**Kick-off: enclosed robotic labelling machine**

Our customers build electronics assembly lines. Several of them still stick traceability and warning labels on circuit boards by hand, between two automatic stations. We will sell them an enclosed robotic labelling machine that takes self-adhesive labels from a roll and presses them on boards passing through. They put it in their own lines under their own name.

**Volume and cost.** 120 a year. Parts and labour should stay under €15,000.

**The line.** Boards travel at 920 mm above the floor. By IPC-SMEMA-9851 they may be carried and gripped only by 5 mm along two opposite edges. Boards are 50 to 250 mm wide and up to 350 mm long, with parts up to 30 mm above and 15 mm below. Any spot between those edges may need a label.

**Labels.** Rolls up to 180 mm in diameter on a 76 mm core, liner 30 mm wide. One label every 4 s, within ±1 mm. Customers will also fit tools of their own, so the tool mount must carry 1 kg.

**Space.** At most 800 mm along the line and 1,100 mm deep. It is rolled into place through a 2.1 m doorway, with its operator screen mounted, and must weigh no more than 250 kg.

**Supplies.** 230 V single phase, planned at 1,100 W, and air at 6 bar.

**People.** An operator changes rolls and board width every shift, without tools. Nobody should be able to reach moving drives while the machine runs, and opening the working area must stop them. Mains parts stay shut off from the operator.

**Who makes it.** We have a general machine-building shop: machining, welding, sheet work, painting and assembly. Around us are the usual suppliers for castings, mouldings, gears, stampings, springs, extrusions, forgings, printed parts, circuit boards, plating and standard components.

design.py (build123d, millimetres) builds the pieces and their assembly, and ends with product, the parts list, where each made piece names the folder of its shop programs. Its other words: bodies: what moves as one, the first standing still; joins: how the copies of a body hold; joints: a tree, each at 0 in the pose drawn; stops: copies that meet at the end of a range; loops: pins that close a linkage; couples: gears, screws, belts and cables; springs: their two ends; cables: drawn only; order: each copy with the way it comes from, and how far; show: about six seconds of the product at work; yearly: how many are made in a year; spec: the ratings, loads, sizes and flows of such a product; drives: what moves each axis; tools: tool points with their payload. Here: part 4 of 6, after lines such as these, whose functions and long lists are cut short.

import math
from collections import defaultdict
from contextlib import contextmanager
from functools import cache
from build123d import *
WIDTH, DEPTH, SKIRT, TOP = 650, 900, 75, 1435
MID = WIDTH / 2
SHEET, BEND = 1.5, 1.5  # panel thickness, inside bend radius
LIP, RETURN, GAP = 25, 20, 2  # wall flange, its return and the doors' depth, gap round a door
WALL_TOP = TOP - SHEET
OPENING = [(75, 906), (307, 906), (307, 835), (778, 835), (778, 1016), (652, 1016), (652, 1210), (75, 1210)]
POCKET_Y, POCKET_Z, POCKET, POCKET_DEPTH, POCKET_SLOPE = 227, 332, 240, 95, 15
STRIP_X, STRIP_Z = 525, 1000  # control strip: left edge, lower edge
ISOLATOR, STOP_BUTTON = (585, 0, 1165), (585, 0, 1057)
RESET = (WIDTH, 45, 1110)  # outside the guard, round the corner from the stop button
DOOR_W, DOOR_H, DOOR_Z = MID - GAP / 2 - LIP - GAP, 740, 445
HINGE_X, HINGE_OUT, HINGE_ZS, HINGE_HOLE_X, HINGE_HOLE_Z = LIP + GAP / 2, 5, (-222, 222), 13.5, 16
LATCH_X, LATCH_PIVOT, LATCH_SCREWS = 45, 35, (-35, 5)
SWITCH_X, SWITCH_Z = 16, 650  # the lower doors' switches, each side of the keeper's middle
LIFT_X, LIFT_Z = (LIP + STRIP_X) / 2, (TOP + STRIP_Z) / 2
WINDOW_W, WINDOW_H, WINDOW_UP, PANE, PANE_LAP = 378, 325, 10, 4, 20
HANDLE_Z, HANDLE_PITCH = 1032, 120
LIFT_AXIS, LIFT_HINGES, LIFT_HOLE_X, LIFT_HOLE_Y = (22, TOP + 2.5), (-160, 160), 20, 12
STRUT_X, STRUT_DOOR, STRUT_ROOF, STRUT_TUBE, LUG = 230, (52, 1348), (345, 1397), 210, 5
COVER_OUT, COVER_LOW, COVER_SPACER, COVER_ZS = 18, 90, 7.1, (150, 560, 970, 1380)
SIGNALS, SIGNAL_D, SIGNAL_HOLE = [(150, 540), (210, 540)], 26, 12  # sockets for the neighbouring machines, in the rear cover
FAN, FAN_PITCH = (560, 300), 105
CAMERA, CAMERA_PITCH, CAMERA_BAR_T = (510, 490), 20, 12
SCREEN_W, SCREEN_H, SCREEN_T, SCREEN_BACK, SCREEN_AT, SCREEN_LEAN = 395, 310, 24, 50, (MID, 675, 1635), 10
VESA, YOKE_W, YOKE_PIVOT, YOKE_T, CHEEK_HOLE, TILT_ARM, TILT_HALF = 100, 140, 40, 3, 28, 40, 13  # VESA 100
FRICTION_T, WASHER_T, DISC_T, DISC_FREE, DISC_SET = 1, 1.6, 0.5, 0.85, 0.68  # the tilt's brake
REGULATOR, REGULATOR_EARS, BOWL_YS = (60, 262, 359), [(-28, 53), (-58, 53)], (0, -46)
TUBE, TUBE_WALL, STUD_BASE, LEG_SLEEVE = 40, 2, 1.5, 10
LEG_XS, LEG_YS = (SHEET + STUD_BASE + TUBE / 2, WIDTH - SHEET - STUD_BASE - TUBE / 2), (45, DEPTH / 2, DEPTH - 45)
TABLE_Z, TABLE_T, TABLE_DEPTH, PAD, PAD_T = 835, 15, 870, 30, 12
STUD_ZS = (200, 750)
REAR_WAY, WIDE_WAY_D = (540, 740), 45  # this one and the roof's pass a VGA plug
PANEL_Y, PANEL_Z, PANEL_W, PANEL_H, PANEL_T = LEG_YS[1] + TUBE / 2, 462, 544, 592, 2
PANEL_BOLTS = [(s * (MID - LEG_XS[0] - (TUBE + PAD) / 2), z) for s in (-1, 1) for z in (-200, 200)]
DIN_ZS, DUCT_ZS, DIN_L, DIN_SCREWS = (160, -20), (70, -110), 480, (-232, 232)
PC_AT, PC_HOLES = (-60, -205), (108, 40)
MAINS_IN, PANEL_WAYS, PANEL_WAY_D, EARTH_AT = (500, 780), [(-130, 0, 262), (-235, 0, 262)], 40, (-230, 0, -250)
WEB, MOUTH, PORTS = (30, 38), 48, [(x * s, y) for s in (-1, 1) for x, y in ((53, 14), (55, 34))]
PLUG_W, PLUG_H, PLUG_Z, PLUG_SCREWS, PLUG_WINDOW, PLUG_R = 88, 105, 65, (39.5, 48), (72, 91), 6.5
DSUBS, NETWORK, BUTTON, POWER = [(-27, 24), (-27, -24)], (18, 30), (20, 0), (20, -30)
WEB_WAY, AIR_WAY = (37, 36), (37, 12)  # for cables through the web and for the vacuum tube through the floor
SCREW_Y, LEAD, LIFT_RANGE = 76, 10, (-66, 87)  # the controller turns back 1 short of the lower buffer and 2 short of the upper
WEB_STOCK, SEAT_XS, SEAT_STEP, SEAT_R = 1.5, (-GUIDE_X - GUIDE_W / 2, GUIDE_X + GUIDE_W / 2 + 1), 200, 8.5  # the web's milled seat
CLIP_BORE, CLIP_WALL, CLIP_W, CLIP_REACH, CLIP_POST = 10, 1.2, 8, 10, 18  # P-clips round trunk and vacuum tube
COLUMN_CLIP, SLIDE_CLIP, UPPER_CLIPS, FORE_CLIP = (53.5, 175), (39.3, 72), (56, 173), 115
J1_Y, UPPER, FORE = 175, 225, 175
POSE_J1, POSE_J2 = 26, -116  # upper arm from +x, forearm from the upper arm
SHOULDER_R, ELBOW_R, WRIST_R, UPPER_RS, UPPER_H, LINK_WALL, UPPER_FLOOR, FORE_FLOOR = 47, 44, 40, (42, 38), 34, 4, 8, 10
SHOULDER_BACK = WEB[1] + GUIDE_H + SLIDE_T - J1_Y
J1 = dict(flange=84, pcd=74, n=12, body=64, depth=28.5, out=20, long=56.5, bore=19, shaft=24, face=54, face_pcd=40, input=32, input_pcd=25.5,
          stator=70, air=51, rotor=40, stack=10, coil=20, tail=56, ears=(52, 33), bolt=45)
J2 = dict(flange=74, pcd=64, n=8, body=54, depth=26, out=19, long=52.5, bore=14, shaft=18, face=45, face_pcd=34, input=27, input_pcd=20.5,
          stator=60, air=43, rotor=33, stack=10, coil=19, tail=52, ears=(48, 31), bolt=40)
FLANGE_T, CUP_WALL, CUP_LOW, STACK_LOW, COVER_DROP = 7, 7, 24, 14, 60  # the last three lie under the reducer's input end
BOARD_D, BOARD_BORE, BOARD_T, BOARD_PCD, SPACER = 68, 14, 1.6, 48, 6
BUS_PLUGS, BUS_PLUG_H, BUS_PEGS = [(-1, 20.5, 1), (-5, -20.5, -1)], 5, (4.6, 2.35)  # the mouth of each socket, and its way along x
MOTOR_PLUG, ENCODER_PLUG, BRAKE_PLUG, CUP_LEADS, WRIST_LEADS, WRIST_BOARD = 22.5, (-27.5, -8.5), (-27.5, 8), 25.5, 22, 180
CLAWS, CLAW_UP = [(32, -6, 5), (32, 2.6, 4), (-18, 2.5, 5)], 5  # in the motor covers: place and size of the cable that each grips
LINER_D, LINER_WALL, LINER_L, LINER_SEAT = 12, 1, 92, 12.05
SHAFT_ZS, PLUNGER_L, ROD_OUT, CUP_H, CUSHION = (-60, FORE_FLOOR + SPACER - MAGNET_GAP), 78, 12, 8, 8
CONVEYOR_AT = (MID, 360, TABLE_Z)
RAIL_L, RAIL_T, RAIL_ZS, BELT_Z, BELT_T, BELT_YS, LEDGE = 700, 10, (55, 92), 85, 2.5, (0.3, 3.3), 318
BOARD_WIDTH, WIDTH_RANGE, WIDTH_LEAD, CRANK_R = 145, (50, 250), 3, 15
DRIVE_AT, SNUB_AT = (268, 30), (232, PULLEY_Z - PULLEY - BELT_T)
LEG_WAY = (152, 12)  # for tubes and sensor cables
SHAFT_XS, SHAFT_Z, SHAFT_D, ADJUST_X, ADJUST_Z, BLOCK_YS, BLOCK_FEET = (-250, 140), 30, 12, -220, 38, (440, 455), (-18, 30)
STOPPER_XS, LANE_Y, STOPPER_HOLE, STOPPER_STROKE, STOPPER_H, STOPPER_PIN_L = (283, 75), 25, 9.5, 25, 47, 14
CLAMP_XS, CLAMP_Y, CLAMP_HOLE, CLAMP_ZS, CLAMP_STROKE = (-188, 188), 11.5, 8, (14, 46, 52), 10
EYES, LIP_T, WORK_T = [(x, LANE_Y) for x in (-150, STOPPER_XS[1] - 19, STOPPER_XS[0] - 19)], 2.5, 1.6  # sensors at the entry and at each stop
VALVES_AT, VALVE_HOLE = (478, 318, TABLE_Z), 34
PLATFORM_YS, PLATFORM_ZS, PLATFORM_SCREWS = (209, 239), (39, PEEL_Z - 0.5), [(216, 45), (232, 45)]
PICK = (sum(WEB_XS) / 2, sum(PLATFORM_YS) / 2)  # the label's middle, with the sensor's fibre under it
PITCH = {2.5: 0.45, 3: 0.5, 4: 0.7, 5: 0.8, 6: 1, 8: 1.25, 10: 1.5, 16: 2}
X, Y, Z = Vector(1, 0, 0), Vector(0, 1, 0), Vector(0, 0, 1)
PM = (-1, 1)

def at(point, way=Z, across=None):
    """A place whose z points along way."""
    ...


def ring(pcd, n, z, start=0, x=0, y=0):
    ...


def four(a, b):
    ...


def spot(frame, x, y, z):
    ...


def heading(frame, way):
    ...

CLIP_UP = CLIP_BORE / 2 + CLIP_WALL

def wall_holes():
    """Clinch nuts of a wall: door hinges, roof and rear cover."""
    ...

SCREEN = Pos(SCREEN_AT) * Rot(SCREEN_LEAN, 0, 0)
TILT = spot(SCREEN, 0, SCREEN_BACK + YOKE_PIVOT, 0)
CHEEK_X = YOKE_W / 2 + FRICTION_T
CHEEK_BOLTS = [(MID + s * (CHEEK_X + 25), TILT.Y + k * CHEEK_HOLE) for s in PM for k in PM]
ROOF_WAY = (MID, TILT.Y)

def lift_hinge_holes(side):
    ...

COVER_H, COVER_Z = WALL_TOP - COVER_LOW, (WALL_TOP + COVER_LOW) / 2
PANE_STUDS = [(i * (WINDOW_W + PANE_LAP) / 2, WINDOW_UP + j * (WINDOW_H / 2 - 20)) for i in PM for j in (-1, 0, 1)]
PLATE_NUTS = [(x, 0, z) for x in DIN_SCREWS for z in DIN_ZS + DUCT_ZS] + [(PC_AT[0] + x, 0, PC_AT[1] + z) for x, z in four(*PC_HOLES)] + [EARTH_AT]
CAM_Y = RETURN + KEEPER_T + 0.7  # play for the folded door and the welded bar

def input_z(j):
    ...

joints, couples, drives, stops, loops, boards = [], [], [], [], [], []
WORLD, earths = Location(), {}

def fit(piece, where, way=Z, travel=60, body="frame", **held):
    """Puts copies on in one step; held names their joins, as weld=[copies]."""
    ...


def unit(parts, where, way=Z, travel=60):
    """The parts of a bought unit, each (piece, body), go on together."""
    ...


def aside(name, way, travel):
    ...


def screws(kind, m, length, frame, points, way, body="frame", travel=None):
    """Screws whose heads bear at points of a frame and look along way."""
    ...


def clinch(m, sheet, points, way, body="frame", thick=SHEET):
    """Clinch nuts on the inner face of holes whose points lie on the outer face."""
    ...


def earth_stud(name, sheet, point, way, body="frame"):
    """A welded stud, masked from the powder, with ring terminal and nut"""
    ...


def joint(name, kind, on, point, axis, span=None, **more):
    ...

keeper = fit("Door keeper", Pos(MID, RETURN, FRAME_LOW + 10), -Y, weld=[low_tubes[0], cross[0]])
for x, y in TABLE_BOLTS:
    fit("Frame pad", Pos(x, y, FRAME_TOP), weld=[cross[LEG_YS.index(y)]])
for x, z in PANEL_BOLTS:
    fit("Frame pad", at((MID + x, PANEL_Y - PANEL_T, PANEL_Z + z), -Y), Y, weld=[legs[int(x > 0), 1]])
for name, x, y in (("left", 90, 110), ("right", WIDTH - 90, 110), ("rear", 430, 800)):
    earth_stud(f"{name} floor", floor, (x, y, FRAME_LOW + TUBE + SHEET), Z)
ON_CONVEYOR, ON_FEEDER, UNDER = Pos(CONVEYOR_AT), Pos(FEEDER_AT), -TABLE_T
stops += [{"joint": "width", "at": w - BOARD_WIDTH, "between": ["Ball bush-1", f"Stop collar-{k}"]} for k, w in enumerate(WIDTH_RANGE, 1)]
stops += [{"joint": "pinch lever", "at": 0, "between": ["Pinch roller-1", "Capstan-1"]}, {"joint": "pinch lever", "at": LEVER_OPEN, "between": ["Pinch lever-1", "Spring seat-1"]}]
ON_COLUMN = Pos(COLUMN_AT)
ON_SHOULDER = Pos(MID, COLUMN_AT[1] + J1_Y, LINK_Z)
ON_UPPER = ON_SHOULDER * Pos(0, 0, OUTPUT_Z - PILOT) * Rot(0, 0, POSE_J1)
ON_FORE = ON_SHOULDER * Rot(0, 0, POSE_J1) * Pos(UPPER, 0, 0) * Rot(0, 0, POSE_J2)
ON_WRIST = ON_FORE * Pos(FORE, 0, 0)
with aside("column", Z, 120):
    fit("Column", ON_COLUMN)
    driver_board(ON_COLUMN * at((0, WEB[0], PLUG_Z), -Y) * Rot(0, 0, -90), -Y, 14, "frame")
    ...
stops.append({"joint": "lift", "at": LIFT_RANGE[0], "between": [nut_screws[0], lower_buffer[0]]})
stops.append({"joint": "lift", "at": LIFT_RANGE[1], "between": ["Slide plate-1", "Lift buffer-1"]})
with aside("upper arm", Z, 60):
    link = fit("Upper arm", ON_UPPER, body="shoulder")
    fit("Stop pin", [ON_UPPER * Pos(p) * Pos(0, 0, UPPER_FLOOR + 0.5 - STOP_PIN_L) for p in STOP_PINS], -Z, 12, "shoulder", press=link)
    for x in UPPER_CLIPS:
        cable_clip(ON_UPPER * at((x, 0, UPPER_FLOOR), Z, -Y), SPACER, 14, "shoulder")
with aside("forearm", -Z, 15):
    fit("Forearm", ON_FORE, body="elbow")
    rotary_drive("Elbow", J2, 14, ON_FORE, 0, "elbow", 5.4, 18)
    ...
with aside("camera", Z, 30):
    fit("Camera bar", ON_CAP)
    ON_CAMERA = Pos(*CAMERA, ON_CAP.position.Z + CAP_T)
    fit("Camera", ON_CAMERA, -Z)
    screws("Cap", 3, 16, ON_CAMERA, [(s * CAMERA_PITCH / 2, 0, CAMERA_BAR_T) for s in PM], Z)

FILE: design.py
# ---- Walls, roof and doors
def hang_door(s, hand):
    door, latch, turn = f"{hand} door", f"{hand} latch", Rot(0, 90 - 90 * s, 0)
    hinge_x, on_latch = MID - s * (MID - HINGE_X), Pos(MID - s * LATCH_X, 0, DOOR_Z)
    leaf_holes = lambda side: [(hinge_x + side * s * HINGE_HOLE_X, 0, DOOR_Z + z + k * HINGE_HOLE_Z) for z in HINGE_ZS for k in PM]
    with aside(door, -Y, 40):
        panel = fit("Lower door", Pos(MID - s * (GAP + DOOR_W) / 2, 0, DOOR_Z) * turn, body=door)
        clinch(4, panel, leaf_holes(1), Y, door)
        earth_stud(door, panel, (MID - s * (MID - 90), SHEET, 200), Y, door)
        lock = unit([("Latch body", door), ("Latch handle", latch)], on_latch, -Y, 40)
        fit("Latch clamp", on_latch, Y, 30, door)
        screws("Button", 4, 8, on_latch, [(0, 15.5, z) for z in LATCH_SCREWS], Y, door)
    for z in HINGE_ZS:
        unit([("Hinge fixed", "frame"), ("Hinge moving", door)], Pos(hinge_x, -HINGE_OUT, DOOR_Z + z) * turn, -Y, 20)
    for side, body in ((-1, "frame"), (1, door)):
        screws("Flat", 4, 10, Pos(0, -HINGE_OUT, 0), leaf_holes(side), -Y, body)
    fit("Latch cam", on_latch * Pos(0, CAM_Y, LATCH_PIVOT) * turn, Y, DEPTH, latch)  # behind the keeper, so it follows the door
    screws("Button", 4, 8, on_latch, [(0, CAM_Y + 3, LATCH_PIVOT)], Y, latch, DEPTH)
    joint(door, "hinge", "frame", (hinge_x, -HINGE_OUT, DOOR_Z), Z * -s, (0, 170), after={latch: 90}, holds_by="hand")
    joint(latch, "hinge", door, spot(on_latch, 0, 0, LATCH_PIVOT), Y * s, (0, 90), holds_by=lock)
    stops.append({"joint": door, "at": 0, "between": panel + keeper})


for s in PM:  # each faces the skin of its lower door, 5.5 away
    on_switch = Pos(MID + s * SWITCH_X, RETURN - 13, SWITCH_Z)
    fit("Door switch", on_switch, -Y)
    screws("Cap", 3, 16, on_switch, [(0, 0, k * 14) for k in PM], -Y)

for s, name in ((1, "Left wall"), (-1, "Right wall")):
    inward, flip = X * s, lambda x, y, z: (MID - s * (MID - x), y, z)
    studs = [(SHEET, y, z) for y in LEG_YS for z in STUD_ZS]
    with aside(name.lower(), -inward, 130):
        wall = fit(name, Pos(flip(0, 0, 0)))
        for m, points, way in zip((4, 5, 5), wall_holes(), (Y, -Z, -Y)):
            clinch(m, wall, [flip(*p) for p in points], way)
        fit("Wall stud", [at(flip(*p), inward) for p in studs], inward, weld=wall)
        fit("Wall stiffener", at(flip(SHEET + 10, LIP, OPENING[-1][1] + 11), Y), inward, weld=wall)
        earth_stud(name.lower(), wall, flip(SHEET, 130, 185), inward)
        if s > 0:
            earth_stud("wall top", wall, (SHEET, 130, 1385), X)
            pocket = fit("Regulator pocket", at((POCKET_DEPTH + SHEET / 2, POCKET_Y, POCKET_Z), -X, -Y), X, weld=wall)
            ears = [Vector(POCKET_DEPTH - SHEET / 2, REGULATOR[1] + y, REGULATOR[2] + z) for y, z in REGULATOR_EARS]
            clinch(5, pocket, ears, X)
            air = Pos(REGULATOR)
            with aside("regulator", -X, 110):
                unit([("Regulator", "frame"), ("Regulator dial", "frame")], air)
                fit("Regulator ring", air * Pos(0, 0, 20), Z, 60)
                fit("Regulator bowl", [air * Pos(0, y, -20) for y in BOWL_YS], -Z, 12)
            screws("Button", 5, 8, WORLD, [p - X * 3 for p in ears], -X)
        else:
            on_stop = Pos(STRIP_X - GAP, RETURN, STRIP_Z + 30)
            fit("Door stop", on_stop, Y, weld=wall)
            fit("Door switch", on_stop * Pos(-12, -13, 0), -Y)  # faces the door's skin, 5.5 away
            screws("Cap", 3, 16, on_stop, [(-12, -13, k * 14) for k in PM], -Y)
            unit([("Isolator plate", "frame"), ("Isolator knob", "isolator")], at(ISOLATOR, -Y), -Y, 20)
            fit("Isolator block", at(Vector(ISOLATOR) + Y * SHEET, -Y), Y, 20)
            unit([("Stop button collar", "frame"), ("Stop button", "stop button")], at(STOP_BUTTON, -Y), -Y, 20)
            fit("Stop contacts", at(Vector(STOP_BUTTON) + Y * SHEET, -Y), Y, 20)
            fit("Reset button", at(RESET, X), X, 20)
            fit("Reset contacts", at(Vector(RESET) - X * SHEET, X), -X, 20)
            fit("Fan", at((WIDTH - SHEET, *FAN), -X), -X)
            fit("Fan filter", at((WIDTH, *FAN), X), X)
            screws("Button", 4, 16, WORLD, [(WIDTH + 6, FAN[0] + y, FAN[1] + z) for y, z in four(FAN_PITCH / 2, FAN_PITCH / 2)], X)
    for y in LEG_YS[::-1]:
        fit("Flange nut M6", [at(flip(SHEET + STUD_BASE + TUBE, y, z), inward) for z in STUD_ZS], inward, [9, Y * DEPTH] if y < DEPTH / 2 else 14)
    hang_door(s, name.split()[0].lower())
joint("isolator", "hinge", "frame", ISOLATOR, Y, (-90, 0), holds_by=["Isolator plate-1", "Isolator knob-1"])
joint("stop button", "slide", "frame", STOP_BUTTON, Y, (0, 4), holds_by=["Stop button collar-1", "Stop button-1"])

lug_x = lambda s: LIFT_X + s * (STRUT_X + LUG / 2)
with aside("roof", Z, 120):
    roof = fit("Roof", Pos(0, 0, TOP))
    clinch(4, roof, lift_hinge_holes(1), -Z)
    clinch(5, roof, [(x, y, TOP) for x, y in CHEEK_BOLTS], -Z)
    fit("Roof stiffener", [at((30, TILT.Y + s * (CHEEK_HOLE + 16), WALL_TOP - 10), X) for s in PM], -Z, weld=roof)
    fit("Roof lug", [Pos(lug_x(s), *STRUT_ROOF) for s in PM], -Z, weld=roof)
    earth_stud("roof", roof, (90, 130, WALL_TOP), -Z)
    fit("Roof grommet", Pos(*ROOF_WAY, TOP), Z, 10)
screws("Button", 5, 6, WORLD, [(MID + s * (MID - x), y, TOP) for x, y, _ in wall_holes()[1] for s in PM], Z)

ON_DOOR, door = Pos(LIFT_X, 0, LIFT_Z), "lift door"
with aside(door, -Y, 90):
    panel = fit("Lift door", ON_DOOR, body=door)
    clinch(4, panel, lift_hinge_holes(-1), -Z, door)
    fit("Door lug", [Pos(lug_x(s), *STRUT_DOOR) for s in PM], Y, body=door, weld=panel)
    fit("Pane stud", [ON_DOOR * at((x, SHEET, z), Y) for x, z in PANE_STUDS], Y, body=door, weld=panel)
    earth_stud(door, panel, (68, SHEET, 1417), Y, door)
    fit("Window", ON_DOOR * Pos(0, SHEET + STUD_BASE, 0), Y, 80, door)
    fit("Flange nut M4", [ON_DOOR * at((x, SHEET + STUD_BASE + PANE, z), Y) for x, z in PANE_STUDS], Y, 12, door)
    fit("Door handle", Pos(LIFT_X, 0, HANDLE_Z), -Y, body=door)
    screws("Button", 6, 10, WORLD, [(LIFT_X + s * HANDLE_PITCH / 2, SHEET, HANDLE_Z) for s in PM], Y, door)
for x in LIFT_HINGES:
    unit([("Top hinge fixed", "frame"), ("Top hinge moving", door)], at((LIFT_X + x, *LIFT_AXIS), X, -Y))
for side, body in ((1, "frame"), (-1, door)):
    screws("Button", 4, 6, Pos(0, 0, 1.5), lift_hinge_holes(side), Z, body)
along = Vector(0, STRUT_DOOR[0] - STRUT_ROOF[0], STRUT_DOOR[1] - STRUT_ROOF[1]).normalized()
for n, s in enumerate(PM, 1):
    x, inward = LIFT_X + s * STRUT_X, X * -s
    strut = unit([("Strut tube", f"strut {n}"), ("Strut rod", f"strut rod {n}")], at((x - 4 * s, *STRUT_ROOF), along, X), inward, [30, Z * -120])
    fit("Shoulder screw 6x8", at((x, *STRUT_ROOF), inward), inward, [30, Z * -120])
    fit("Shoulder screw 6x8", at((x, *STRUT_DOOR), inward), inward, 60, door)
    joint(f"strut {n}", "hinge", "frame", (x, *STRUT_ROOF), X, (-10, 1))
    joint(f"strut rod {n}", "slide", f"strut {n}", (x, *STRUT_ROOF), along, (0, 112))
    loops.append({"between": [f"strut rod {n}", door], "at": [x, *STRUT_DOOR], "axis": [1, 0, 0]})
joint(door, "hinge", "frame", (LIFT_X, *LIFT_AXIS), -X, (0, 80), holds_by=strut)
stops.append({"joint": door, "at": 0, "between": ["Lift door-1", "Door stop-1"]})

# ---- Electrical plate: it goes in from the rear, and only the screwed rear cover gives access to it
ON_PLATE = Pos(MID, PANEL_Y, PANEL_Z) * Rot(0, 0, 180)
MODULES = {"Terminal row": (60, 60, 48), "Circuit breaker": (36, 82, 72), "Line filter": (45, 90, 60), "Supply 48 V": (110, 125, 150), "Supply 24 V": (40, 125, 113),
           "Battery buffer": (90, 125, 113), "Contactor": (45, 77, 86), "Drive breakers": (54, 82, 72), "Safety relay": (45, 100, 112), "Control unit": (70, 90, 62),
           "Stepper driver": (28, 112, 76), "Brake chopper": (28, 90, 60), "Signal relays": (14, 90, 70)}
ROWS = [["Terminal row", "Circuit breaker", "Line filter", "Supply 48 V", "Supply 24 V", "Battery buffer", "Signal relays"],
        ["Safety relay", "Control unit"] + ["Contactor"] * 2 + ["Drive breakers"] + ["Stepper driver"] * 3 + ["Brake chopper"]]
module_at = defaultdict(list)
with aside("electrical plate", Y, [30, Z * 5, Y * 450]):
    clinch(4, fit("Electrical plate", ON_PLATE), [spot(ON_PLATE, *p) for p in PLATE_NUTS], -Y, thick=PANEL_T)
    for z, row in zip(DIN_ZS, ROWS):
        rail = fit("Top-hat rail", ON_PLATE * Pos(0, 0, z), Y)
        screws("Button", 4, 6, ON_PLATE, [(x, -1, z) for x in DIN_SCREWS], -Y)
        x = 20 - DIN_L / 2
        for name in row:
            module_at[name].append(Vector(x + MODULES[name][0] / 2, 0, z))
            fit(name, ON_PLATE * Pos(module_at[name][-1]), Y, 30, snap=rail)
            x += MODULES[name][0] + 8
    for z in DUCT_ZS:
        fit("Cable duct", ON_PLATE * Pos(0, 0, z), Y, 160)
        screws("Button", 4, 6, ON_PLATE, [(x, -1.5, z) for x in DIN_SCREWS], -Y)
    fit("Computer", ON_PLATE * Pos(PC_AT[0], 0, PC_AT[1]), Y, 160)
    screws("Button", 4, 6, ON_PLATE, [(PC_AT[0] + x, -2, PC_AT[1] + z) for x, z in four(*PC_HOLES)], -Y)
    fit("Plate grommet", [ON_PLATE * at(p, -Y) for p in PANEL_WAYS], Y, 10, press=["Electrical plate-1"])
    fit("Bay seal", ON_PLATE * at(PANEL_WAYS[0], -Y), Y, 10, press=["Plate grommet-1"])
    fit("Side seal", ON_PLATE * at(PANEL_WAYS[1], -Y), Y, 10, press=["Plate grommet-2"])
    fit("Earth terminal", ON_PLATE * at(EARTH_AT, -Y), Y, 10)
    screws("Button", 4, 6, ON_PLATE, [Vector(EARTH_AT) - Y], -Y)
screws("Cap", 8, 12, ON_PLATE, [(x, 0, z) for x, z in PANEL_BOLTS], -Y, travel=30)

with aside("rear cover", Y, 40):
    cover = fit("Rear cover", Pos(MID, DEPTH + COVER_OUT, COVER_Z) * Rot(0, 0, 180))
    cover_holes = [(MID + s * (MID - x), y, z) for x, y, z in wall_holes()[2] for s in PM]
    fit("Cover stiffener", Pos(MID, DEPTH + COVER_OUT - SHEET - 12.5, 120), -Y, weld=cover)
    fit("Gap strip", Pos(MID, DEPTH + COVER_OUT - SHEET, TABLE_Z - 9), -Y, weld=cover)
    earth_stud("rear cover", cover, (430, DEPTH + COVER_OUT - SHEET, 210), -Y)
    fit("Cover spacer", [at(p, Y) for p in cover_holes], -Y, 30, press=cover)
    fit("Signal socket", [at((x, DEPTH + COVER_OUT - SHEET, z), Y) for x, z in SIGNALS], -Y, 30)
    screws("Button", 3, 8, WORLD, [(x + i, DEPTH + COVER_OUT, z + k) for x, z in SIGNALS for i, k in four(SIGNAL_HOLE, SIGNAL_HOLE)], Y)
screws("Button", 5, 25, Pos(0, COVER_OUT, 0), cover_holes, Y)

# ---- Monitor
fit("Monitor cheek", [Pos(MID + s * CHEEK_X, TILT.Y, TOP) * Rot(0, 0, 90 - 90 * s) for s in PM])
screws("Button", 5, 8, WORLD, [(x, y, TOP + YOKE_T) for x, y in CHEEK_BOLTS], Z)
with aside("monitor", -Y, 120):
    unit([("Monitor", "tilt"), ("Monitor glass", "tilt")], SCREEN)
    on_yoke = SCREEN * Pos(0, SCREEN_BACK, 0)
    fit("Monitor yoke", on_yoke, heading(SCREEN, Y), body="tilt")
    screws("Button", 4, 10, SCREEN, [(x, SCREEN_BACK + YOKE_T, z) for x, z in four(VESA / 2, VESA / 2)], Y, "tilt")
    for plug in ("Monitor plug", "Supply plug"):
        fit(plug, SCREEN, -X, 30, "tilt", press=["Monitor-1"])
# Each of the four bolts presses with 215 N, from two disc springs under its lock nut: 6 to 9 N m against the monitor's 3.1
for s in PM:
    on_bolts = lambda x, way: [on_yoke * at((s * x, YOKE_PIVOT, z), X * s * way) for z in (0, -TILT_ARM)]
    inside = YOKE_W / 2 - YOKE_T
    fit("Friction washer", on_bolts(YOKE_W / 2, 1), Y, 70, "tilt")
    fit("Washer M6", on_bolts(CHEEK_X + YOKE_T, 1), X * s, 10, "tilt")
    tilt_screws = screws("Cap", 6, 20, on_yoke, [(s * (CHEEK_X + YOKE_T + WASHER_T), YOKE_PIVOT, z) for z in (0, -TILT_ARM)], X * s, "tilt")
    fit("Disc spring", on_bolts(inside + DISC_FREE - DISC_SET, -1), X * -s, 15, "tilt")
    fit("Disc spring", on_bolts(inside - DISC_SET - DISC_FREE, 1), X * -s, 15, "tilt")
    fit("Lock nut M6", on_bolts(inside - 2 * DISC_SET, -1), X * -s, 15, "tilt")
joint("tilt", "hinge", "frame", TILT, X, [s * TILT_HALF - SCREEN_LEAN for s in PM], holds_by=["Friction washer-2", "Monitor cheek-1"])
stops += [{"joint": "tilt", "at": s * TILT_HALF - SCREEN_LEAN, "between": [tilt_screws[1], "Monitor cheek-2"]} for s in PM]


# ================================================================ cables
def cable(d, finish, *runs):
    """Each run is (body, frame, points); a point may be followed by the way in which the cable runs there."""
    through = []
    for body, frame, points in runs:
        for p in points:
            point, way = (p, None) if len(p) == 3 else p
            through.append([body, list(spot(frame, *point)), *([list(heading(frame, way))] if way is not None else [])])
    return {"d": d, "finish": finish, "through": through}


def in_column(k):
    """k is -1 for the trunk cable and 1 for the vacuum tube beside it."""
    x, y = COLUMN_CLIP[0] + 2.4 * k, WEB[1] + WEB_STOCK + SPACER + CLIP_UP
    return ("frame", ON_COLUMN, [((WEB_WAY[0] + 3 * k, 33, WEB_WAY[1]), Y), ((x, 58, 64), Z), ((x, y, COLUMN_CLIP[1] - 20), Z), ((x, y, COLUMN_CLIP[1] + 20), Z), ((x, y, 442), Z),
                                 ((x - 7, y + 17, 461), (-0.4, 0.9, 0))])


def over_claw(j, k):
    """The k-th claw of a motor cover."""
    return (*CLAWS[k][:2], input_z(j) - COVER_DROP + 2.5 + CLAW_UP)


def in_shoulder(k):
    x, y, low = SLIDE_CLIP[0] + 2.4 * k, SHOULDER_BACK + CLIP_POST + CLIP_UP, input_z(J1)
    return ("lift", ON_SHOULDER, [((x, y, 184), -Z), ((x, y, SLIDE_CLIP[1] - 26), -Z), ((x, y + 16, 26), Y), ((20, -56 + 2.6 * k, 26), -X), ((0, -56 + 2.6 * k, 8), -Z), ((2.6 * k, -56, low - 34), -Z)])


def through_upper_arm(k):
    side, z = -2.4 * k, UPPER_FLOOR + SPACER + CLIP_UP
    clipped = [((x + dx, side, z), X) for x in UPPER_CLIPS for dx in (-CLIP_W / 2, CLIP_W / 2)]
    return ("shoulder", ON_UPPER, [((0, side, UPPER_FLOOR - LINER_L), Z), ((0, side, 11), Z), ((18, side, 28), X), *clipped, ((UPPER - 18, side, 28), X), ((UPPER, side, 11), -Z), ((UPPER, side, UPPER_FLOOR - LINER_L), -Z)])


def in_forearm(k):
    clipped = [((FORE_CLIP + dx, 2.4 * k, FORE_FLOOR + SPACER + CLIP_UP), X) for dx in (-CLIP_W / 2, CLIP_W / 2)]
    return ("elbow", ON_FORE, [((J2["tail"], 2.6 * k, input_z(J2) - 34), Z), ((J2["tail"], 2.6 * k, 10), Z), ((J2["tail"] + 19, 2.6 * k, 28), X), *clipped])


def module(name, k=0, s=1):
    """A terminal above (s = 1) or below a device, on the electrical plate."""
    w, h, deep = MODULES[name]
    return module_at[name][k] + Vector(0, -0.5 * deep, s * h / 2)


def front(name, k=0, s=1, dx=0):
    w, h, deep = MODULES[name]
    return module_at[name][k] + Vector(dx, -0.75 * deep, s * (h / 2 - 8))


def jumpers(colours, s, *devices):
    """Two cores from each device (name, copy) to the next, above the row (s = 1) or below it."""
    ends = [module(*device, s) for device in devices]
    crest = lambda a, b, k: (((a.X + b.X) / 2, (a.Y + b.Y) / 2 + 6 * k, s * max(s * a.Z, s * b.Z) + 12 * s), X)
    return [cable(2.5, colour, ("frame", ON_PLATE, [(tuple(a + X * 6 + Y * 6 * k), Z * s), crest(a, b, k), (tuple(b - X * 6 + Y * 6 * k), Z * -s)]))
            for a, b in zip(ends, ends[1:]) for k, colour in zip(PM, colours)]


def across_plate(d, finish, a, b, way=Y):
    """From one terminal to another, in a bow clear of the devices."""
    return cable(d, finish, ("frame", ON_PLATE, [(tuple(a), -Y), (((a.X + b.X) / 2, -175, (a.Z + b.Z) / 2), (b.X - a.X, 0, b.Z - a.Z)), (tuple(b), way)]))


def bus_plug(body, n, k, way):
    """The end of a cable that comes to (way = -1) or leaves (1) the plug in a bus socket of board n."""
    x, y, out = BUS_PLUGS[k]
    return (body, boards[n], [((x + far * out, y, BOARD_T + BUS_PLUG_H), X * out * way) for far in (0, 7)[::way]])


def panel_pair(colours, socket, end, way, *between):
    """Two cores from the back of a part of the connector panel to a point of the column."""
    return [cable(1.6, colour, ("frame", ON_COLUMN, [((socket[0] + k, 11, PLUG_Z + socket[1]), Y), *[((x + k, y, PLUG_Z + z), on) for x, y, z, on in between], (tuple(Vector(end) + X * k), way)]))
            for k, colour in zip(PM, colours)]


def to_servo(d, finish, plug, z, way, k, *between):
    """From a plug of the lift's board through the web; k sets it beside the others."""
    return cable(d, finish, ("frame", boards[0], [((*plug, z), way)]),
                 ("frame", ON_COLUMN, [*between, ((WEB_WAY[0] + k.real, 33, WEB_WAY[1] + k.imag), Y), ((WEB_WAY[0] + k.real, 60, 30 + k.imag), (0, 1, -0.2)), ((20, SCREW_Y + k.real, 25 + k.imag), -X)]))


def to_front(terminal, k, place):
    """From a terminal through the k-th grommet of the electrical plate, at a place (x, z) in its bore."""
    x, z = PANEL_WAYS[k][0] + place[0], PANEL_WAYS[k][2] + place[1]
    return ("frame", ON_PLATE, [(tuple(terminal), -Y), (((terminal.X + x) / 2, -185, (terminal.Z + z) / 2), (x - terminal.X, 0, z - terminal.Z)), ((x, -70, z), Y), ((x, 15, z), Y)])


def from_bay(d, finish, terminal, place, way, *points):
    """From a terminal to the front, over the reels and up through a hole of the table."""
    return cable(d, finish, to_front(terminal, 0, place), ("frame", WORLD, [((way[0], way[1] + 45, TABLE_Z - 70), -Y), ((*way, TABLE_Z - 25), Z), ((*way, TABLE_Z), Z), *points]))


def along_wall(d, finish, terminal, place, z, way, *points):
    """From a terminal to the front, between the reel plate and the right wall, and up through a hole of the table."""
    return cable(d, finish, to_front(terminal, 1, place), ("frame", WORLD, [((598, 340, z), -Y), ((598, way[1] + 55, z), -Y), ((*way, TABLE_Z - 25), Z), ((*way, TABLE_Z + 10), Z), *points]))


def to_rear(terminal, way, dx, dy):
    """From a terminal up through the table's rear hole."""
    x, y = REAR_WAY[0] + dx, REAR_WAY[1] + dy
    return [("frame", ON_PLATE, [(tuple(terminal), way), ((terminal.X - 50, -200 - dy, terminal.Z + 60), (-0.3, -0.4, 1))]), ("frame", WORLD, [((x, y, 760), Z), ((x, y, 855), Z)])]


def to_monitor(d, terminal, way, k, *points):
    """The k-th of three leads up the rear corner and through the roof."""
    dx = 8 * k
    return cable(d, BLACK, *to_rear(terminal, way, dx, 8), ("frame", WORLD, [((560 + dx, 870, 1000), Z), ((480 + dx, 870, 1310 + dx), (-0.6, 0, 0.8)), ((ROOF_WAY[0] + dx, ROOF_WAY[1], 1395), Z),
                 ((ROOF_WAY[0] + dx, ROOF_WAY[1], 1470), Z), ((255, TILT.Y + 55, 1540 + dx), -X)]), ("tilt", SCREEN, points))


def strap(a, b, *between):
    """An earth wire from one stud to another."""
    (body, start), (other, end) = earths[a], earths[b]
    return cable(3, EARTH, (body, start, [((5.8, 0, STUD_BASE + 1), Z)]), ("frame", WORLD, between), (other, end, [((5.8, 0, STUD_BASE + 1), -Z)]))


def through_leg(k, *points):
    """A tube from the valve block through the conveyor's leg, as the k-th of six."""
    x, z, _ = ring(9, 6, 0, 0, LEG_WAY[0], LEG_WAY[1])[k]
    return cable(4, BLUE, ("frame", ON_CONVEYOR, [((x, VALVES_AT[1] + 15 - CONVEYOR_AT[1], z), Y), ((x, -RAIL_T / 2, z), Y), *points]))


def to_sensor(n, k, *points):
    """The n-th board sensor's lead, round the valve block and through the conveyor's leg as the k-th of six."""
    x, z, _ = ring(9, 6, 0, 0, *LEG_WAY)[k]
    lead = from_bay(3, GREY, front("Control unit", dx=6 + 4 * n), (3.5 * n - 5, -3), (448 + 3 * n, 277 - 2 * n), ((443, 305, 851 + 3 * n), Y), ((456, 341, 851 + 3 * n), X))
    lead["through"] += cable(3, GREY, ("frame", ON_CONVEYOR, [((x, -RAIL_T / 2, z), Y), *points]))["through"]
    return lead


def between_clamps(body, y, s):
    """The tube from a rail's right-hand cylinder to its left-hand one."""
    x, y, z = CLAMP_XS[1] - 13, y + s * CLAMP_Y, CLAMP_ZS[0] + 3
    return cable(4, BLUE, (body, ON_CONVEYOR, [((x, y, z), -X), ((SHAFT_XS[1], y, z - 1), -X), ((-x, y, z), -X)]))


def between_rails():
    """The tube from the front rail's left-hand cylinder to the rear rail's: a U round the entry's sensor, which opens and closes with the width."""
    x, y, z = CLAMP_XS[0] + 13, 6, CLAMP_ZS[0] + 3
    bend = x + 45
    return cable(4, BLUE, ("frame", ON_CONVEYOR, [((x, y, z), X), ((bend, y, z - 6), X), ((bend + BOARD_WIDTH / 2 - y, BOARD_WIDTH / 2, z - 9), Y)]),
                 ("width", ON_CONVEYOR, [((bend, BOARD_WIDTH - y, z - 6), -X), ((x, BOARD_WIDTH - y, z), -X)]))


def panel_point(x, z, out):
    return tuple(spot(ON_COLUMN, x, -out, PLUG_Z + z))


def on_computer(side, z):
    return Vector(PC_AT[0] + side * (PC_HOLES[0] - 10), -30, PC_AT[1] + z)


BLACK, GREY, BLUE, EARTH = "black rubber", "grey rubber", "#bcd4ea plastic", "#7fb51f plastic"
MAINS, DC, CAN = ("brown rubber", "blue rubber"), ("red rubber", BLACK), ("yellow rubber", "green rubber")
J1_LOW, J2_LOW = input_z(J1), input_z(J2)
SHOULDER_TAIL = ON_SHOULDER * Rot(0, 0, -90)
BUS_IN = spot(boards[0], *BUS_PLUGS[0][:2], BOARD_T + BUS_PLUG_H) - ON_COLUMN.position
POWER_BACK = (POWER[0], 11, PLUG_Z + POWER[1])
# Supply rails and what they feed
#   Earth: terminals - electrical plate - frame, and by a strap to each wall, door, roof and cover; the table by its bolts.
#   48 V, 20 A: supply - two contactors in series - three breakers. The chopper, which takes the arm's braking energy, lies before the breakers.
#     8 A: poles 1 and 2 of the arm's power socket - lift board (7 A at peak).  6 A: the three stepper drivers.
#     10 A: poles 3 and 4 - trunk - shoulder, elbow and wrist boards (11 A if all three peak at once).
#     The trunk is a braided sleeve of eight high-flex cores, one to a contact: 2 x 0.5 mm2 for each pole, and 0.14 mm2 for 24 V, its return and the CAN pair.
#     It is clipped or clawed at both ends of the lift's loop and of each twisted length.
#     Each board drives one motor, on two contacts a phase; three read the magnet ring at their back, the lift's reads the servo's encoder by RS-485 and pulses its brake.
#   24 V, 5 A, never switched: supply - battery buffer - control unit - computer, safety relay, fan, monitor and camera; the control unit reads the sensors and switches the valves.
#     By the network lead it also feeds the logic of all four boards, so they count on through a stop or an open door, and store their counts before the battery runs down.
#     Shoulder and elbow are zeroed only in service, by hand against their stop pins with the 48 V off, the forearm folded away from the column.
#   Stop button and door switches: two channels each to the safety relay. Its instant contact has the drives brake, which takes 0.1 s; after 0.3 s it drops both contactors
#     and the valves, the boards short their motors and the lift's brake closes. Only the blue button outside resets it; the green one on the column shows and clears an axis fault.
#   CAN: control unit - network socket - the two service D-subs - lift board - trunk; terminated in the control unit and by the switch on the wrist board.
#   Monitor: VGA and USB for its touch screen from the computer, 24 V from the control unit.
#   Neighbouring machines: control unit - signal relays - a socket for each in the rear cover, on leads that let the cover be laid aside.
#   Air, 6 bar: regulator - valve block - two stoppers, the four clamp cylinders and the ejector; vacuum by a 4 mm tube through the arm to the cup.
cables = [
    cable(5, BLACK, ("frame", ON_COLUMN, [(POWER_BACK, (0.4, 1, 0))]), in_column(-1), in_shoulder(-1), ("lift", SHOULDER_TAIL, [(over_claw(J1, 0), -X)]), bus_plug("lift", 1, 0, -1)),
    cable(5, BLACK, bus_plug("lift", 1, 1, 1), ("lift", SHOULDER_TAIL, [((-29, 12, J1_LOW - 44), (0, -1, -1)), (over_claw(J1, 2), X)]), through_upper_arm(-1),
          ("elbow", ON_FORE, [(over_claw(J2, 2), -X), ((-29, 12, J2_LOW - 44), (0, 1, 1))]), bus_plug("elbow", 2, 1, -1)),
    cable(5, BLACK, bus_plug("elbow", 2, 0, 1), ("elbow", ON_FORE, [(over_claw(J2, 0), X)]), in_forearm(-1), ("elbow", ON_WRIST, [((-26, -17, 26), (1, -0.4, 0))]), bus_plug("elbow", 3, 0, -1)),
    cable(4, BLUE, ("frame", WORLD, [((450, 322, 880), -X), ((451, 283, 850), -Z), ((451, 283, 800), -Z)]), ("frame", ON_COLUMN, [((*AIR_WAY, -45), Z), ((*AIR_WAY, 12), Z)]),
          in_column(1), in_shoulder(1), ("lift", SHOULDER_TAIL, [(over_claw(J1, 1), -X)]), through_upper_arm(1),
          ("elbow", ON_FORE, [(over_claw(J2, 1), X)]), in_forearm(1), ("elbow", ON_WRIST, [((-36, 0, SHAFT_ZS[1] + 14), X), ((-17, 0, SHAFT_ZS[1] + 14), X)])),
    to_servo(4, BLACK, (MOTOR_PLUG + 3, 0), -2, X, -4.8j, ((14, 20, 22), X)),
    to_servo(4, GREY, ENCODER_PLUG, BOARD_T + 3.6, (-1, 0, 0.6), 4.8j, ((12, 16, 112), X), ((39, 16, 72), -Z)),
    *[to_servo(1.2, colour, (BRAKE_PLUG[0], BRAKE_PLUG[1] + 0.6 * k), BOARD_T + 3.6, Z, 4.5 + 4j * k, ((24, 15, 86 + k), (1, 0, -0.5)), ((43, 19 + k, 60), -Z)) for k, colour in zip(PM, DC)],
    *panel_pair(DC, POWER, BUS_IN, Z), *panel_pair(DC, NETWORK, BUS_IN, Z, (35, 15, 0, -Z), (28, 16, -14, -X)),
    *panel_pair(CAN, NETWORK, (DSUBS[0][0], 11, PLUG_Z + DSUBS[0][1]), -Y, (-4, 15, 22, -X)), *panel_pair(CAN, DSUBS[0], (DSUBS[1][0], 11, PLUG_Z + DSUBS[1][1]), -Y, (-37, 17, 0, -Z)),
    *panel_pair(CAN, DSUBS[1], BUS_IN, Z, (0, 15, -16, X)),
    cable(2.5, GREY, bus_plug("frame", 0, 1, 1), ("frame", ON_COLUMN, [((-10, 16, PLUG_Z + 21), X), ((0, 16, PLUG_Z + 6), -Z), ((14, 16, PLUG_Z - 19), (1, 0, -1)), (POWER_BACK, (0.5, -1, -0.5))])),
    *[cable(1.6, colour, ("frame", ON_COLUMN, [((BUTTON[0] + 3 * k, 11, PLUG_Z + BUTTON[1]), (0, 0.3, 1)), ((NETWORK[0] + 3 * k, 11, PLUG_Z + NETWORK[1]), -Y)])) for k, colour in zip(PM, DC)],
    *[cable(1.4, colour, (body, boards[n], [((r, 1.45 * k, -deep), Z), ((r, 1.45 * k, -2), Z)]))
      for body, n, r, deep in (("lift", 1, CUP_LEADS, 11.5), ("elbow", 2, CUP_LEADS, 11.5), ("elbow", 3, WRIST_LEADS, 17)) for k, colour in zip((-1, 0, 1), ("red rubber", "yellow rubber", "blue rubber"))],
    from_bay(6, BLACK, front("Control unit", dx=-20), (11, 6), (383, 78), ((378, 105, 905), (-0.2, 0.7, 0.7)), (panel_point(*NETWORK, 14), Y)),
    from_bay(8, BLACK, front("Drive breakers"), (10, -5), (376, 84), ((362, 118, 878), (-0.3, 1, 0.15)), (panel_point(*POWER, 32), Y)),
    from_bay(13, BLACK, front("Stepper driver", 2), (-1, 8), (480, 80), ((495, 62, 905), (0.2, -0.3, 1)), ((545, 34, 945), X), ((600, 22, 925), (0.7, 0, -0.7)), ((608, 50, 872), (0, 0.8, -0.6)), ((600, 119, 862), Y)),
    along_wall(5, BLACK, front("Control unit", dx=20), (0, 9), 775, (592, 77), ((617, 40, 872), (0.1, -0.6, 0.8)), ((612, 22, 915), Z), ((585, 47, 922), (-0.2, 1, 0))),
    cable(2.2, BLACK, ("frame", ON_FEEDER, [((25, 79, 85), Y), ((22, 120, 105), Y), ((17, 205, 66), (0, 0.8, -0.6)), ((5, 254, 24), (-1, 0, -0.3)), ((PICK[0], 238, 14), -Y), ((*PICK, PLATFORM_ZS[1] - 20), Z)])),
    from_bay(5, BLACK, front("Stepper driver", 0), (-11, -3), (555, 322), ((572, 322, 862), X)),
    cable(5, BLACK, *to_rear(front("Stepper driver", 1), -Y, 5, -8), ("frame", WORLD, [((562, 772, 920), (0.5, 0.2, 1)), ((588, 730, 945), -Y)]),
          ("width", ON_CONVEYOR, [((DRIVE_AT[0], BOARD_WIDTH + RAIL_T + 48, DRIVE_AT[1] + 12), -Y)])),
    from_bay(5, GREY, front("Control unit"), (0, -10), (457, 285), ((460, 303, 862), Y)),
    cable(6, BLUE, ("frame", WORLD, [((REGULATOR[0], REGULATOR[1] - 82, REGULATOR[2]), -Y), ((78, 150, 350), (1, -0.5, -0.2)), ((110, POCKET_Y - 80, POCKET_Z + 15), X), ((380, 200, 600), Z), ((459, 277, 790), Z), ((459, 277, 850), Z), ((480, 303, 876), Y)])),
    through_leg(1, ((CLAMP_XS[1] - 13, CLAMP_Y, CLAMP_ZS[0] + 3), X)), between_clamps("frame", 0, 1), between_clamps("width", BOARD_WIDTH, -1),
    between_rails(),
    through_leg(5, ((170, 8, 5), X), ((STOPPER_XS[0] - 16, 8, 5), X), ((STOPPER_XS[0], LANE_Y - 9, 9), Y)),
    through_leg(3, ((128, 20, 10), (-1, 0.3, 0)), ((STOPPER_XS[1] + 13.5, LANE_Y, 9), -X)),
    to_sensor(0, 0, ((172, 12, 9), X), ((228, 12, 9), X), ((EYES[2][0] - 4, LANE_Y, 12), X)),
    to_sensor(1, 2, ((132, 8, 11), -X), ((EYES[1][0] + 16, 8, 11), -X), ((EYES[1][0], LANE_Y - 4, 12), Y)),
    to_sensor(2, 4, ((134, 6, 5), -X), ((-100, 6, 5), -X), ((EYES[0][0] + 4, LANE_Y, 12), -X)),
    cable(8, "#e9e9e4 plastic", ("frame", WORLD, [((REGULATOR[0], REGULATOR[1], REGULATOR[2] - 106), -Z), ((40, 280, 232), (-0.6, 0.7, -0.3)), ((4, 322, 220), (-0.7, 0.7, 0))])),
    cable(9, BLACK, ("frame", WORLD, [((MAINS_IN[0], 1000, 6), -Y), ((*MAINS_IN, 110), Z), ((*MAINS_IN, 200), Z), ((MAINS_IN[0] + 15, 680, 500), (0, -0.5, 1))]), ("frame", ON_PLATE, [(tuple(front("Terminal row", 0, -1)), Y)])),
    cable(3, EARTH, ("frame", ON_PLATE, [(tuple(front("Terminal row", 0, -1, -20)), -Y), ((-250, -90, 60), -Z), ((-250, -90, -180), -Z), ((EARTH_AT[0], -1, EARTH_AT[2] + 6), Y)])),
    cable(3, EARTH, ("frame", ON_PLATE, [((EARTH_AT[0], -1, EARTH_AT[2] - 6), -Y)]), ("frame", earths["rear floor"][1], [((0, 5.8, STUD_BASE + 1), -Z)])),
    strap("left wall", "left floor"), strap("right wall", "right floor"), strap("rear cover", "rear floor"), strap("roof", "wall top"), strap("lift door", "roof", ((80, 30, 1392), Y)),
    *[strap(f"{hand} door", f"{hand} floor", ((MID - s * 180, 80, 255), Y)) for s, hand in ((1, "left"), (-1, "right"))],
    along_wall(8, BLACK, front("Terminal row", dx=-10), (-8, -4), 750, (588, 85), ((625, 92, 920), (0.3, 0, 1)), ((632, 90, 1000), Z), ((615, 100, 1140), (-0.3, 0.2, 1)), ((585, 56.5, 1165), -Y)),
    along_wall(5, GREY, front("Safety relay"), (8, -4), 762, (597, 85), ((636, 100, 920), (0.2, 0, 1)), ((622, 90, 1000), Z), ((585, 41.5, 1057), -Y)),
    cable(4, GREY, ("frame", WORLD, [((565, 32, 1057), -X), ((524, 30, 1076), (-1, -0.5, 0)), ((511, 13, 1051), -Z)])),
    cable(4, GREY, to_front(front("Safety relay", dx=10), 0, (6, -12)), ("frame", WORLD, [((375, 290, 650), (-0.4, -1, -0.1)), ((292, 24, 600), -Y), ((MID - SWITCH_X, 13.5, SWITCH_Z - 21), Z)])),
    cable(4, GREY, ("frame", WORLD, [((MID - SWITCH_X, 13.5, SWITCH_Z + 21), Z), ((292, 24, 700), Y), ((MID, 40, 712), X), ((358, 24, 700), -Y), ((MID + SWITCH_X, 13.5, SWITCH_Z + 21), -Z)])),
    cable(4, GREY, ("frame", WORLD, [((595, 30, 1073), Z), ((RESET[0] - SHEET - 30, *RESET[1:]), X)])),
    *jumpers(MAINS, 1, ("Terminal row", 0), ("Circuit breaker", 0)), *jumpers(MAINS, -1, ("Circuit breaker", 0), ("Line filter", 0)),
    *jumpers(MAINS, 1, ("Line filter", 0), ("Supply 48 V", 0), ("Supply 24 V", 0)), *jumpers(DC, -1, ("Supply 24 V", 0), ("Battery buffer", 0)),
    *jumpers(DC, -1, ("Safety relay", 0), ("Control unit", 0), ("Contactor", 0), ("Contactor", 1), ("Drive breakers", 0), ("Stepper driver", 0), ("Stepper driver", 1), ("Stepper driver", 2)),
    *jumpers(DC, 1, ("Contactor", 0), ("Contactor", 1), ("Drive breakers", 0), ("Stepper driver", 0), ("Stepper driver", 1), ("Stepper driver", 2)),
    *[across_plate(2.5, colour, front(a, i, -1, 5 * k), front(b, 0, 1, 5 * k))
      for a, i, b in (("Supply 48 V", 0, "Contactor"), ("Battery buffer", 0, "Control unit"), ("Contactor", 1, "Brake chopper")) for k, colour in zip(PM, DC)],
    across_plate(4, GREY, front("Control unit", 0, -1, 20), on_computer(1, 30), -X),
    cable(4, GREY, ("frame", ON_PLATE, [(tuple(front("Control unit", 0, -1, 10)), -Y), ((40, -175, 40), X), ((216, -120, 90), (0, 0.5, 1)), (tuple(front("Signal relays", 0, -1)), Y)])),
    *[cable(4, GREY, ("frame", ON_PLATE, [(tuple(front("Signal relays", dx=-3 * k)), -Y)]), ("frame", WORLD, [((x, DEPTH + COVER_OUT - SHEET - 22, z), Y)])) for k, (x, z) in zip(PM, SIGNALS)],
    cable(4, GREY, ("frame", ON_PLATE, [(tuple(front("Control unit", 0, -1, -20)), -Y), ((-215, -100, -75), (-1, 0, -0.3))]), ("frame", WORLD, [((630, FAN[0], FAN[1] + 60), -Z)])),
    to_monitor(6, on_computer(-1, -20), -X, -1, ((-170, 75, -50), (-1, -0.5, 0.5)), ((-210, 46, -12), (-0.3, -0.3, 1)), ((3 - SCREEN_W / 2, 40, 0), X)),
    to_monitor(4, on_computer(-1, 0), -X, 0, ((-150, 75, -90), (-1, -0.5, 0.3)), ((-188, 48, -58), Z), ((25 - SCREEN_W / 2, 40, -40), X)),
    to_monitor(4, front("Control unit", 0, -1), -Y, 1, ((-160, 85, -10), (-1, -0.2, 0.6)), ((-207, 58, 30), (-0.3, -1, 0.3)), ((1 - SCREEN_W / 2, 40, 38), X)),
    cable(5, BLACK, *to_rear(on_computer(-1, 20), -X, -5, -8), ("frame", WORLD, [((552, 858, 1000), Z), ((CAMERA[0], 858, 1310), (-0.3, -0.2, 1)), ((CAMERA[0], 700, 1385), -Y)]), ("frame", ON_CAMERA, [((0, 15, -20), -Y)])),
]


# ================================================================ the product
def made(material, finish, **more):
    return {"material": material, "finish": finish, **more}


def bought(name, finish, material, grams, *threads, **more):
    return {"bought": name, "finish": finish, "material": material, "grams": grams, **({"threads": sum(threads, [])} if threads else {}), **more}


def threads(m, points, way, depth, male=False, pitch=None):
    return [{"male": male, "d": m, "pitch": pitch or PITCH[m], "from": list(p), "to": list(Vector(p) + way * depth)} for p in points]


def reach(x, y):
    dx, dy = x - ON_SHOULDER.position.X, y - ON_SHOULDER.position.Y
    elbow = -math.acos((dx * dx + dy * dy - UPPER ** 2 - FORE ** 2) / (2 * UPPER * FORE))
    shoulder = math.atan2(dy, dx) - math.atan2(FORE * math.sin(elbow), UPPER + FORE * math.cos(elbow))
    return {"shoulder": round(math.degrees(shoulder) - POSE_J1, 1), "elbow": round(math.degrees(elbow) - POSE_J2, 1)}


O, WHITE, SILVER, DARK, RED = [(0, 0, 0)], "#e8e8e5 paint", "#cfd0d6 anodised aluminium", "#26272b anodised aluminium", "#a8322d anodised aluminium"
STEEL, PANEL, ALU, STAINLESS, ACETAL = "mild steel S235", "steel DC01", "aluminium 6061-T6", "stainless steel 303", "acetal (POM)"
REDUCERS = {17: "hollow-shaft strain wave reducer with raised output pilot, size 17, 50:1, 16 N m", 14: "hollow-shaft strain wave reducer with raised output pilot, size 14, 50:1, 5.4 N m"}
FRAMELESS = {70: "frameless torque motor 70 x 10, bore 40, 0.75 N m, 48 V", 60: "frameless torque motor 60 x 10, bore 33, 0.5 N m, 48 V", 50: "frameless torque motor 50 x 14, bore 26, 0.42 N m, 48 V"}
CASTOR, FOOT, HINGE, TOP_HINGE = "swivel castor, top plate 77 x 67, 75 x 25 nylon, 100 kg", "levelling foot M16 x 100, base 80, with pad, 800 kg", "cabinet hinge 56 x 50, zinc alloy", "flat hinge 60 x 38, stainless"
LATCH, STRUT = "flush cabinet latch 110 x 24 with detent", "friction-stop gas spring 6/16, stroke 112, eyes, pushes 35 N, holds 100 N either way"
MAIN_SWITCH, E_STOP = "rotary isolator handle 68 x 70, red on yellow, with detent", "emergency stop button 40, latching, twist release, with contact block 2 NC, 24 V"
MONITOR, AIR_UNIT = "industrial touch monitor 17 inch, VGA and USB, 24 V 25 W, VESA 100", "filter-regulator with lubricator G1/4, 10 bar, with gauge and bracket"
GUIDE, BALL_SCREW = "profile rail and carriage miniature 15, long, 280 long, 6.37 kN", "ball screw and nut 12 x 10, thread 355 long"
SERVO, STEPPER = "servo motor 48 V 100 W, 0.32 N m, 40 flange, shaft 8 x 25, with 24 V holding brake and multi-turn absolute encoder, 5 V, RS-485", "hybrid stepping motor 42 square, 48 long, D shaft 5, 2 A, 0.55 N m"
SWIVEL, PLUNGER = "rotary push-in elbow M5 for 4 mm tube", "sprung vacuum plunger M5, non-rotating, stroke 8, 4 to 6 N"
LEAD_SCREW, VALVES = "lead screw Tr10x3 with flanged bronze nut, ends machined", "valve block 24 V 4 W: three 3/2 valves, and a switched vacuum ejector with vacuum switch"
STOPPER, CLAMP = "pneumatic stopper cylinder, bore 12, stroke 25, spring return, rod tapped M3", "miniature guided air cylinder 10 x 10, spring return"
INDEX_PLUNGER, RESET_BUTTON = "index plunger M8, pin 4, stroke 4, with pull knob", "push button 22 mm, blue, with contact block 1 NO, 24 V"
pieces = {
    "Frame leg": made(STEEL, WHITE), "Cross tube": made(STEEL, WHITE), "Side tube": made(STEEL, WHITE), "Corner plate": made(STEEL, WHITE), "Frame pad": made(STEEL, WHITE),
    "Bay floor": made(PANEL, WHITE), "Door keeper": made(STEEL, WHITE), "Table": made(STEEL, "#85878a nickel"),
    "Left wall": made(PANEL, WHITE), "Right wall": made(PANEL, WHITE), "Wall stiffener": made(STEEL, WHITE), "Regulator pocket": made(PANEL, WHITE),
    "Roof": made(PANEL, WHITE), "Roof stiffener": made(STEEL, WHITE), "Roof lug": made(STEEL, WHITE), "Rear cover": made(PANEL, WHITE), "Cover stiffener": made(STEEL, WHITE), "Gap strip": made(PANEL, WHITE),
    "Lower door": made(PANEL, WHITE), "Lift door": made(PANEL, WHITE), "Door lug": made(STEEL, WHITE), "Door stop": made(STEEL, WHITE), "Window": made("acrylic", "clear"),
    "Latch cam": made(STEEL, "zinc steel"), "Monitor yoke": made(PANEL, "black paint"), "Monitor cheek": made(PANEL, "black paint"), "Electrical plate": made("galvanised steel DX51D", "zinc steel"),
    "Column": made("aluminium 6063-T6", SILVER), "Base plate": made(ALU, SILVER), "Column cap": made(ALU, DARK), "Column strip": made("aluminium 5052-H32", DARK),
    "Connector panel": made("aluminium 5052-H32", DARK), "Drive bracket": made(ALU, SILVER), "Bearing retainer": made(STEEL, "zinc steel"), "Slide plate": made(ALU, SILVER),
    "Stop block": made(ALU, SILVER), "Camera bar": made(ALU, DARK), "Shoulder carrier": made(ALU, "aluminium"), "Elbow carrier": made(ALU, "aluminium"),
    "Shoulder": made(ALU, SILVER), "Upper arm": made(ALU, SILVER), "Forearm": made(ALU, SILVER),
    "Shoulder lid": made("aluminium 5052-H32", RED), "Upper lid": made("aluminium 5052-H32", RED), "Elbow lid": made("aluminium 5052-H32", RED), "Forearm lid": made("aluminium 5052-H32", RED),
    "Shoulder hub": made(ALU, "aluminium"), "Elbow hub": made(ALU, "aluminium"), "Shoulder cup": made(ALU, "aluminium"), "Elbow cup": made(ALU, "aluminium"),
    "Shoulder cover": made("PA12", "#222326 plastic"), "Elbow cover": made("PA12", "#222326 plastic"), "Cable liner": made("PVC", "grey plastic"),
    "Driver board": made("FR4", "green"), "Wrist can": made(ALU, DARK), "Wrist shaft": made(STAINLESS, "stainless steel"),
    "Conveyor rail": made("aluminium 6063-T6", SILVER), "Front left leg": made(ALU, SILVER), "Front right leg": made(ALU, SILVER), "Rear left leg": made(ALU, SILVER),
    "Rear right leg": made(ALU, SILVER), "Shaft block": made(ALU, SILVER), "Idler pulley": made(ACETAL, "#e6e4da plastic"), "Drive pulley": made(ALU, "aluminium"),
    "Handwheel": made(ALU, DARK), "Crank grip": made(ALU, DARK), "Stopper pin": made(STAINLESS, "stainless steel"), "Clamp plate": made("stainless steel 304", "stainless steel"),
    "Feeder plate": made(ALU, SILVER), "Reel plate": made(ALU, SILVER), "Guide pin": made(STAINLESS, "stainless steel"), "Peel plate": made(STAINLESS, "stainless steel"),
    "Label platform": made(ALU, "#2b2d30 paint"), "Capstan": made(STAINLESS, "stainless steel"), "Pinch lever": made(ALU, DARK), "Spring seat": made(ALU, DARK),
    "Pinch spring": made("spring steel", "zinc steel"), "Supply hub": made(ACETAL, "black plastic"), "Roll keeper": made(ALU, DARK), "Rewind hub": made("PA12", "#222326 plastic"),
    "Liner clasp": made("stainless spring steel 301", "stainless steel", flexible=True),
}
for piece_name, entry in pieces.items():
    entry["folder"] = piece_name.lower().replace(" ", "_")
pieces |= {
    "Foot": bought(FOOT, "chrome", "steel", 520, threads(16, [(0, 0, 48)], Z, 92, True)),
    "Foot pad": bought(FOOT, "#d9772f plastic", "nylon", 50),
    "Foot nut": {"bought": "ISO4035 M16"},
    "Castor plate": bought(CASTOR, "black paint", "steel", 150),
    "Castor fork": bought(CASTOR, "black paint", "steel", 160),
    "Castor wheel": bought(CASTOR, "black plastic", "nylon", 100),
    "Leg sleeve": bought("weld-in spacer tube 7.5 x 10 x 40", WHITE, "mild steel S235", 11),
    "Table bush": bought("push-in cable bush 25 x 15", "black rubber", "rubber EPDM", 4),
    "Wide table bush": bought("push-in cable bush 45 x 15", "black rubber", "rubber EPDM", 7),
    "Roof grommet": bought("cable grommet 45, groove 1.5", "black rubber", "rubber EPDM", 4),
    "Plate grommet": bought("cable grommet 40, groove 2", "black rubber", "rubber EPDM", 4),
    "Bay seal": bought("split rubber cable seal 35 x 4, bored for 9 leads", "black rubber", "rubber EPDM", 3),
    "Side seal": bought("split rubber cable seal 35 x 4, bored for 3 leads", "black rubber", "rubber EPDM", 4),
    "Rear seal": bought("split rubber cable seal 40 x 10, bored for 5 leads", "black rubber", "rubber EPDM", 14),
    "Mains gland": bought("cable gland M20", "black plastic", "nylon", 12, threads(20, O, -Z, 10, True, 1.5)),
    "Gland nut": bought("gland lock nut M20", "black plastic", "nylon", 3, threads(20, O, Z, 6, pitch=1.5)),
    "Top-hat rail": bought("top-hat rail 35 x 7.5, 480 long", "zinc steel", "steel", 166),
    "Cable duct": bought("slotted cable duct 25 x 40, 480 long", "grey plastic", "PVC", 86),
    "Terminal row": bought("rail terminal blocks 2.5 mm2, row of 12 with earth", "#8d9094 plastic", "PA6 V0", 130),
    "Circuit breaker": bought("circuit breaker 2-pole C10, 230 V 10 A", "#e4e4e0 plastic", "PA6 V0", 220),
    "Line filter": bought("rail line filter 230 V 10 A", "zinc steel", "steel", 300),
    "Supply 48 V": bought("rail power supply 230 V to 48 V 20 A, 960 W", "aluminium", "aluminium", 2470),
    "Supply 24 V": bought("rail power supply 230 V to 24 V 5 A, 120 W", "aluminium", "aluminium", 600),
    "Battery buffer": bought("rail DC UPS 24 V 5 A with sealed lead battery 1.2 Ah, fused outputs", "#55595e plastic", "PC-ABS V0", 1700),

    "Drive breakers": bought("three DC circuit breakers 60 V: 8 A, 10 A and 6 A", "#e4e4e0 plastic", "PA6 V0", 340),
    "Contactor": bought("contactor 25 A DC, coil 24 V", "#3b3d40 plastic", "PA6 V0", 480),
    "Safety relay": bought("two-channel safety relay 24 V with monitored reset, instant and 0.3 s delayed contacts", "#e8c820 plastic", "PA6 V0", 330),
    "Control unit": bought("motion and I/O controller 24 V, 16 in, 16 out, CAN, Ethernet", "#55595e plastic", "PC-ABS V0", 300),
    "Stepper driver": bought("rail stepper driver 20 to 60 V, 2.2 A", "black paint", "aluminium", 230),
    "Brake chopper": bought("rail brake chopper for 48 V drives, cuts in at 52 V, 50 W, 600 W peak", "aluminium", "aluminium", 250),
    "Signal relays": bought("two rail interface relays 24 V, potential-free contacts", "#55595e plastic", "PA6 V0", 60),
    "Earth stud": bought("earth stud M4 x 12 on a square base 18, for spot welding", "copper", "mild steel S235", 5, threads(4, [(0, 0, STUD_BASE)], Z, 12 - STUD_BASE, True)),
    "Computer": bought("fanless industrial computer 24 V 40 W", "#3b3d40 paint", "aluminium", 2200),
    "Earth terminal": bought("ring terminal M4", "tin", "copper", 1),
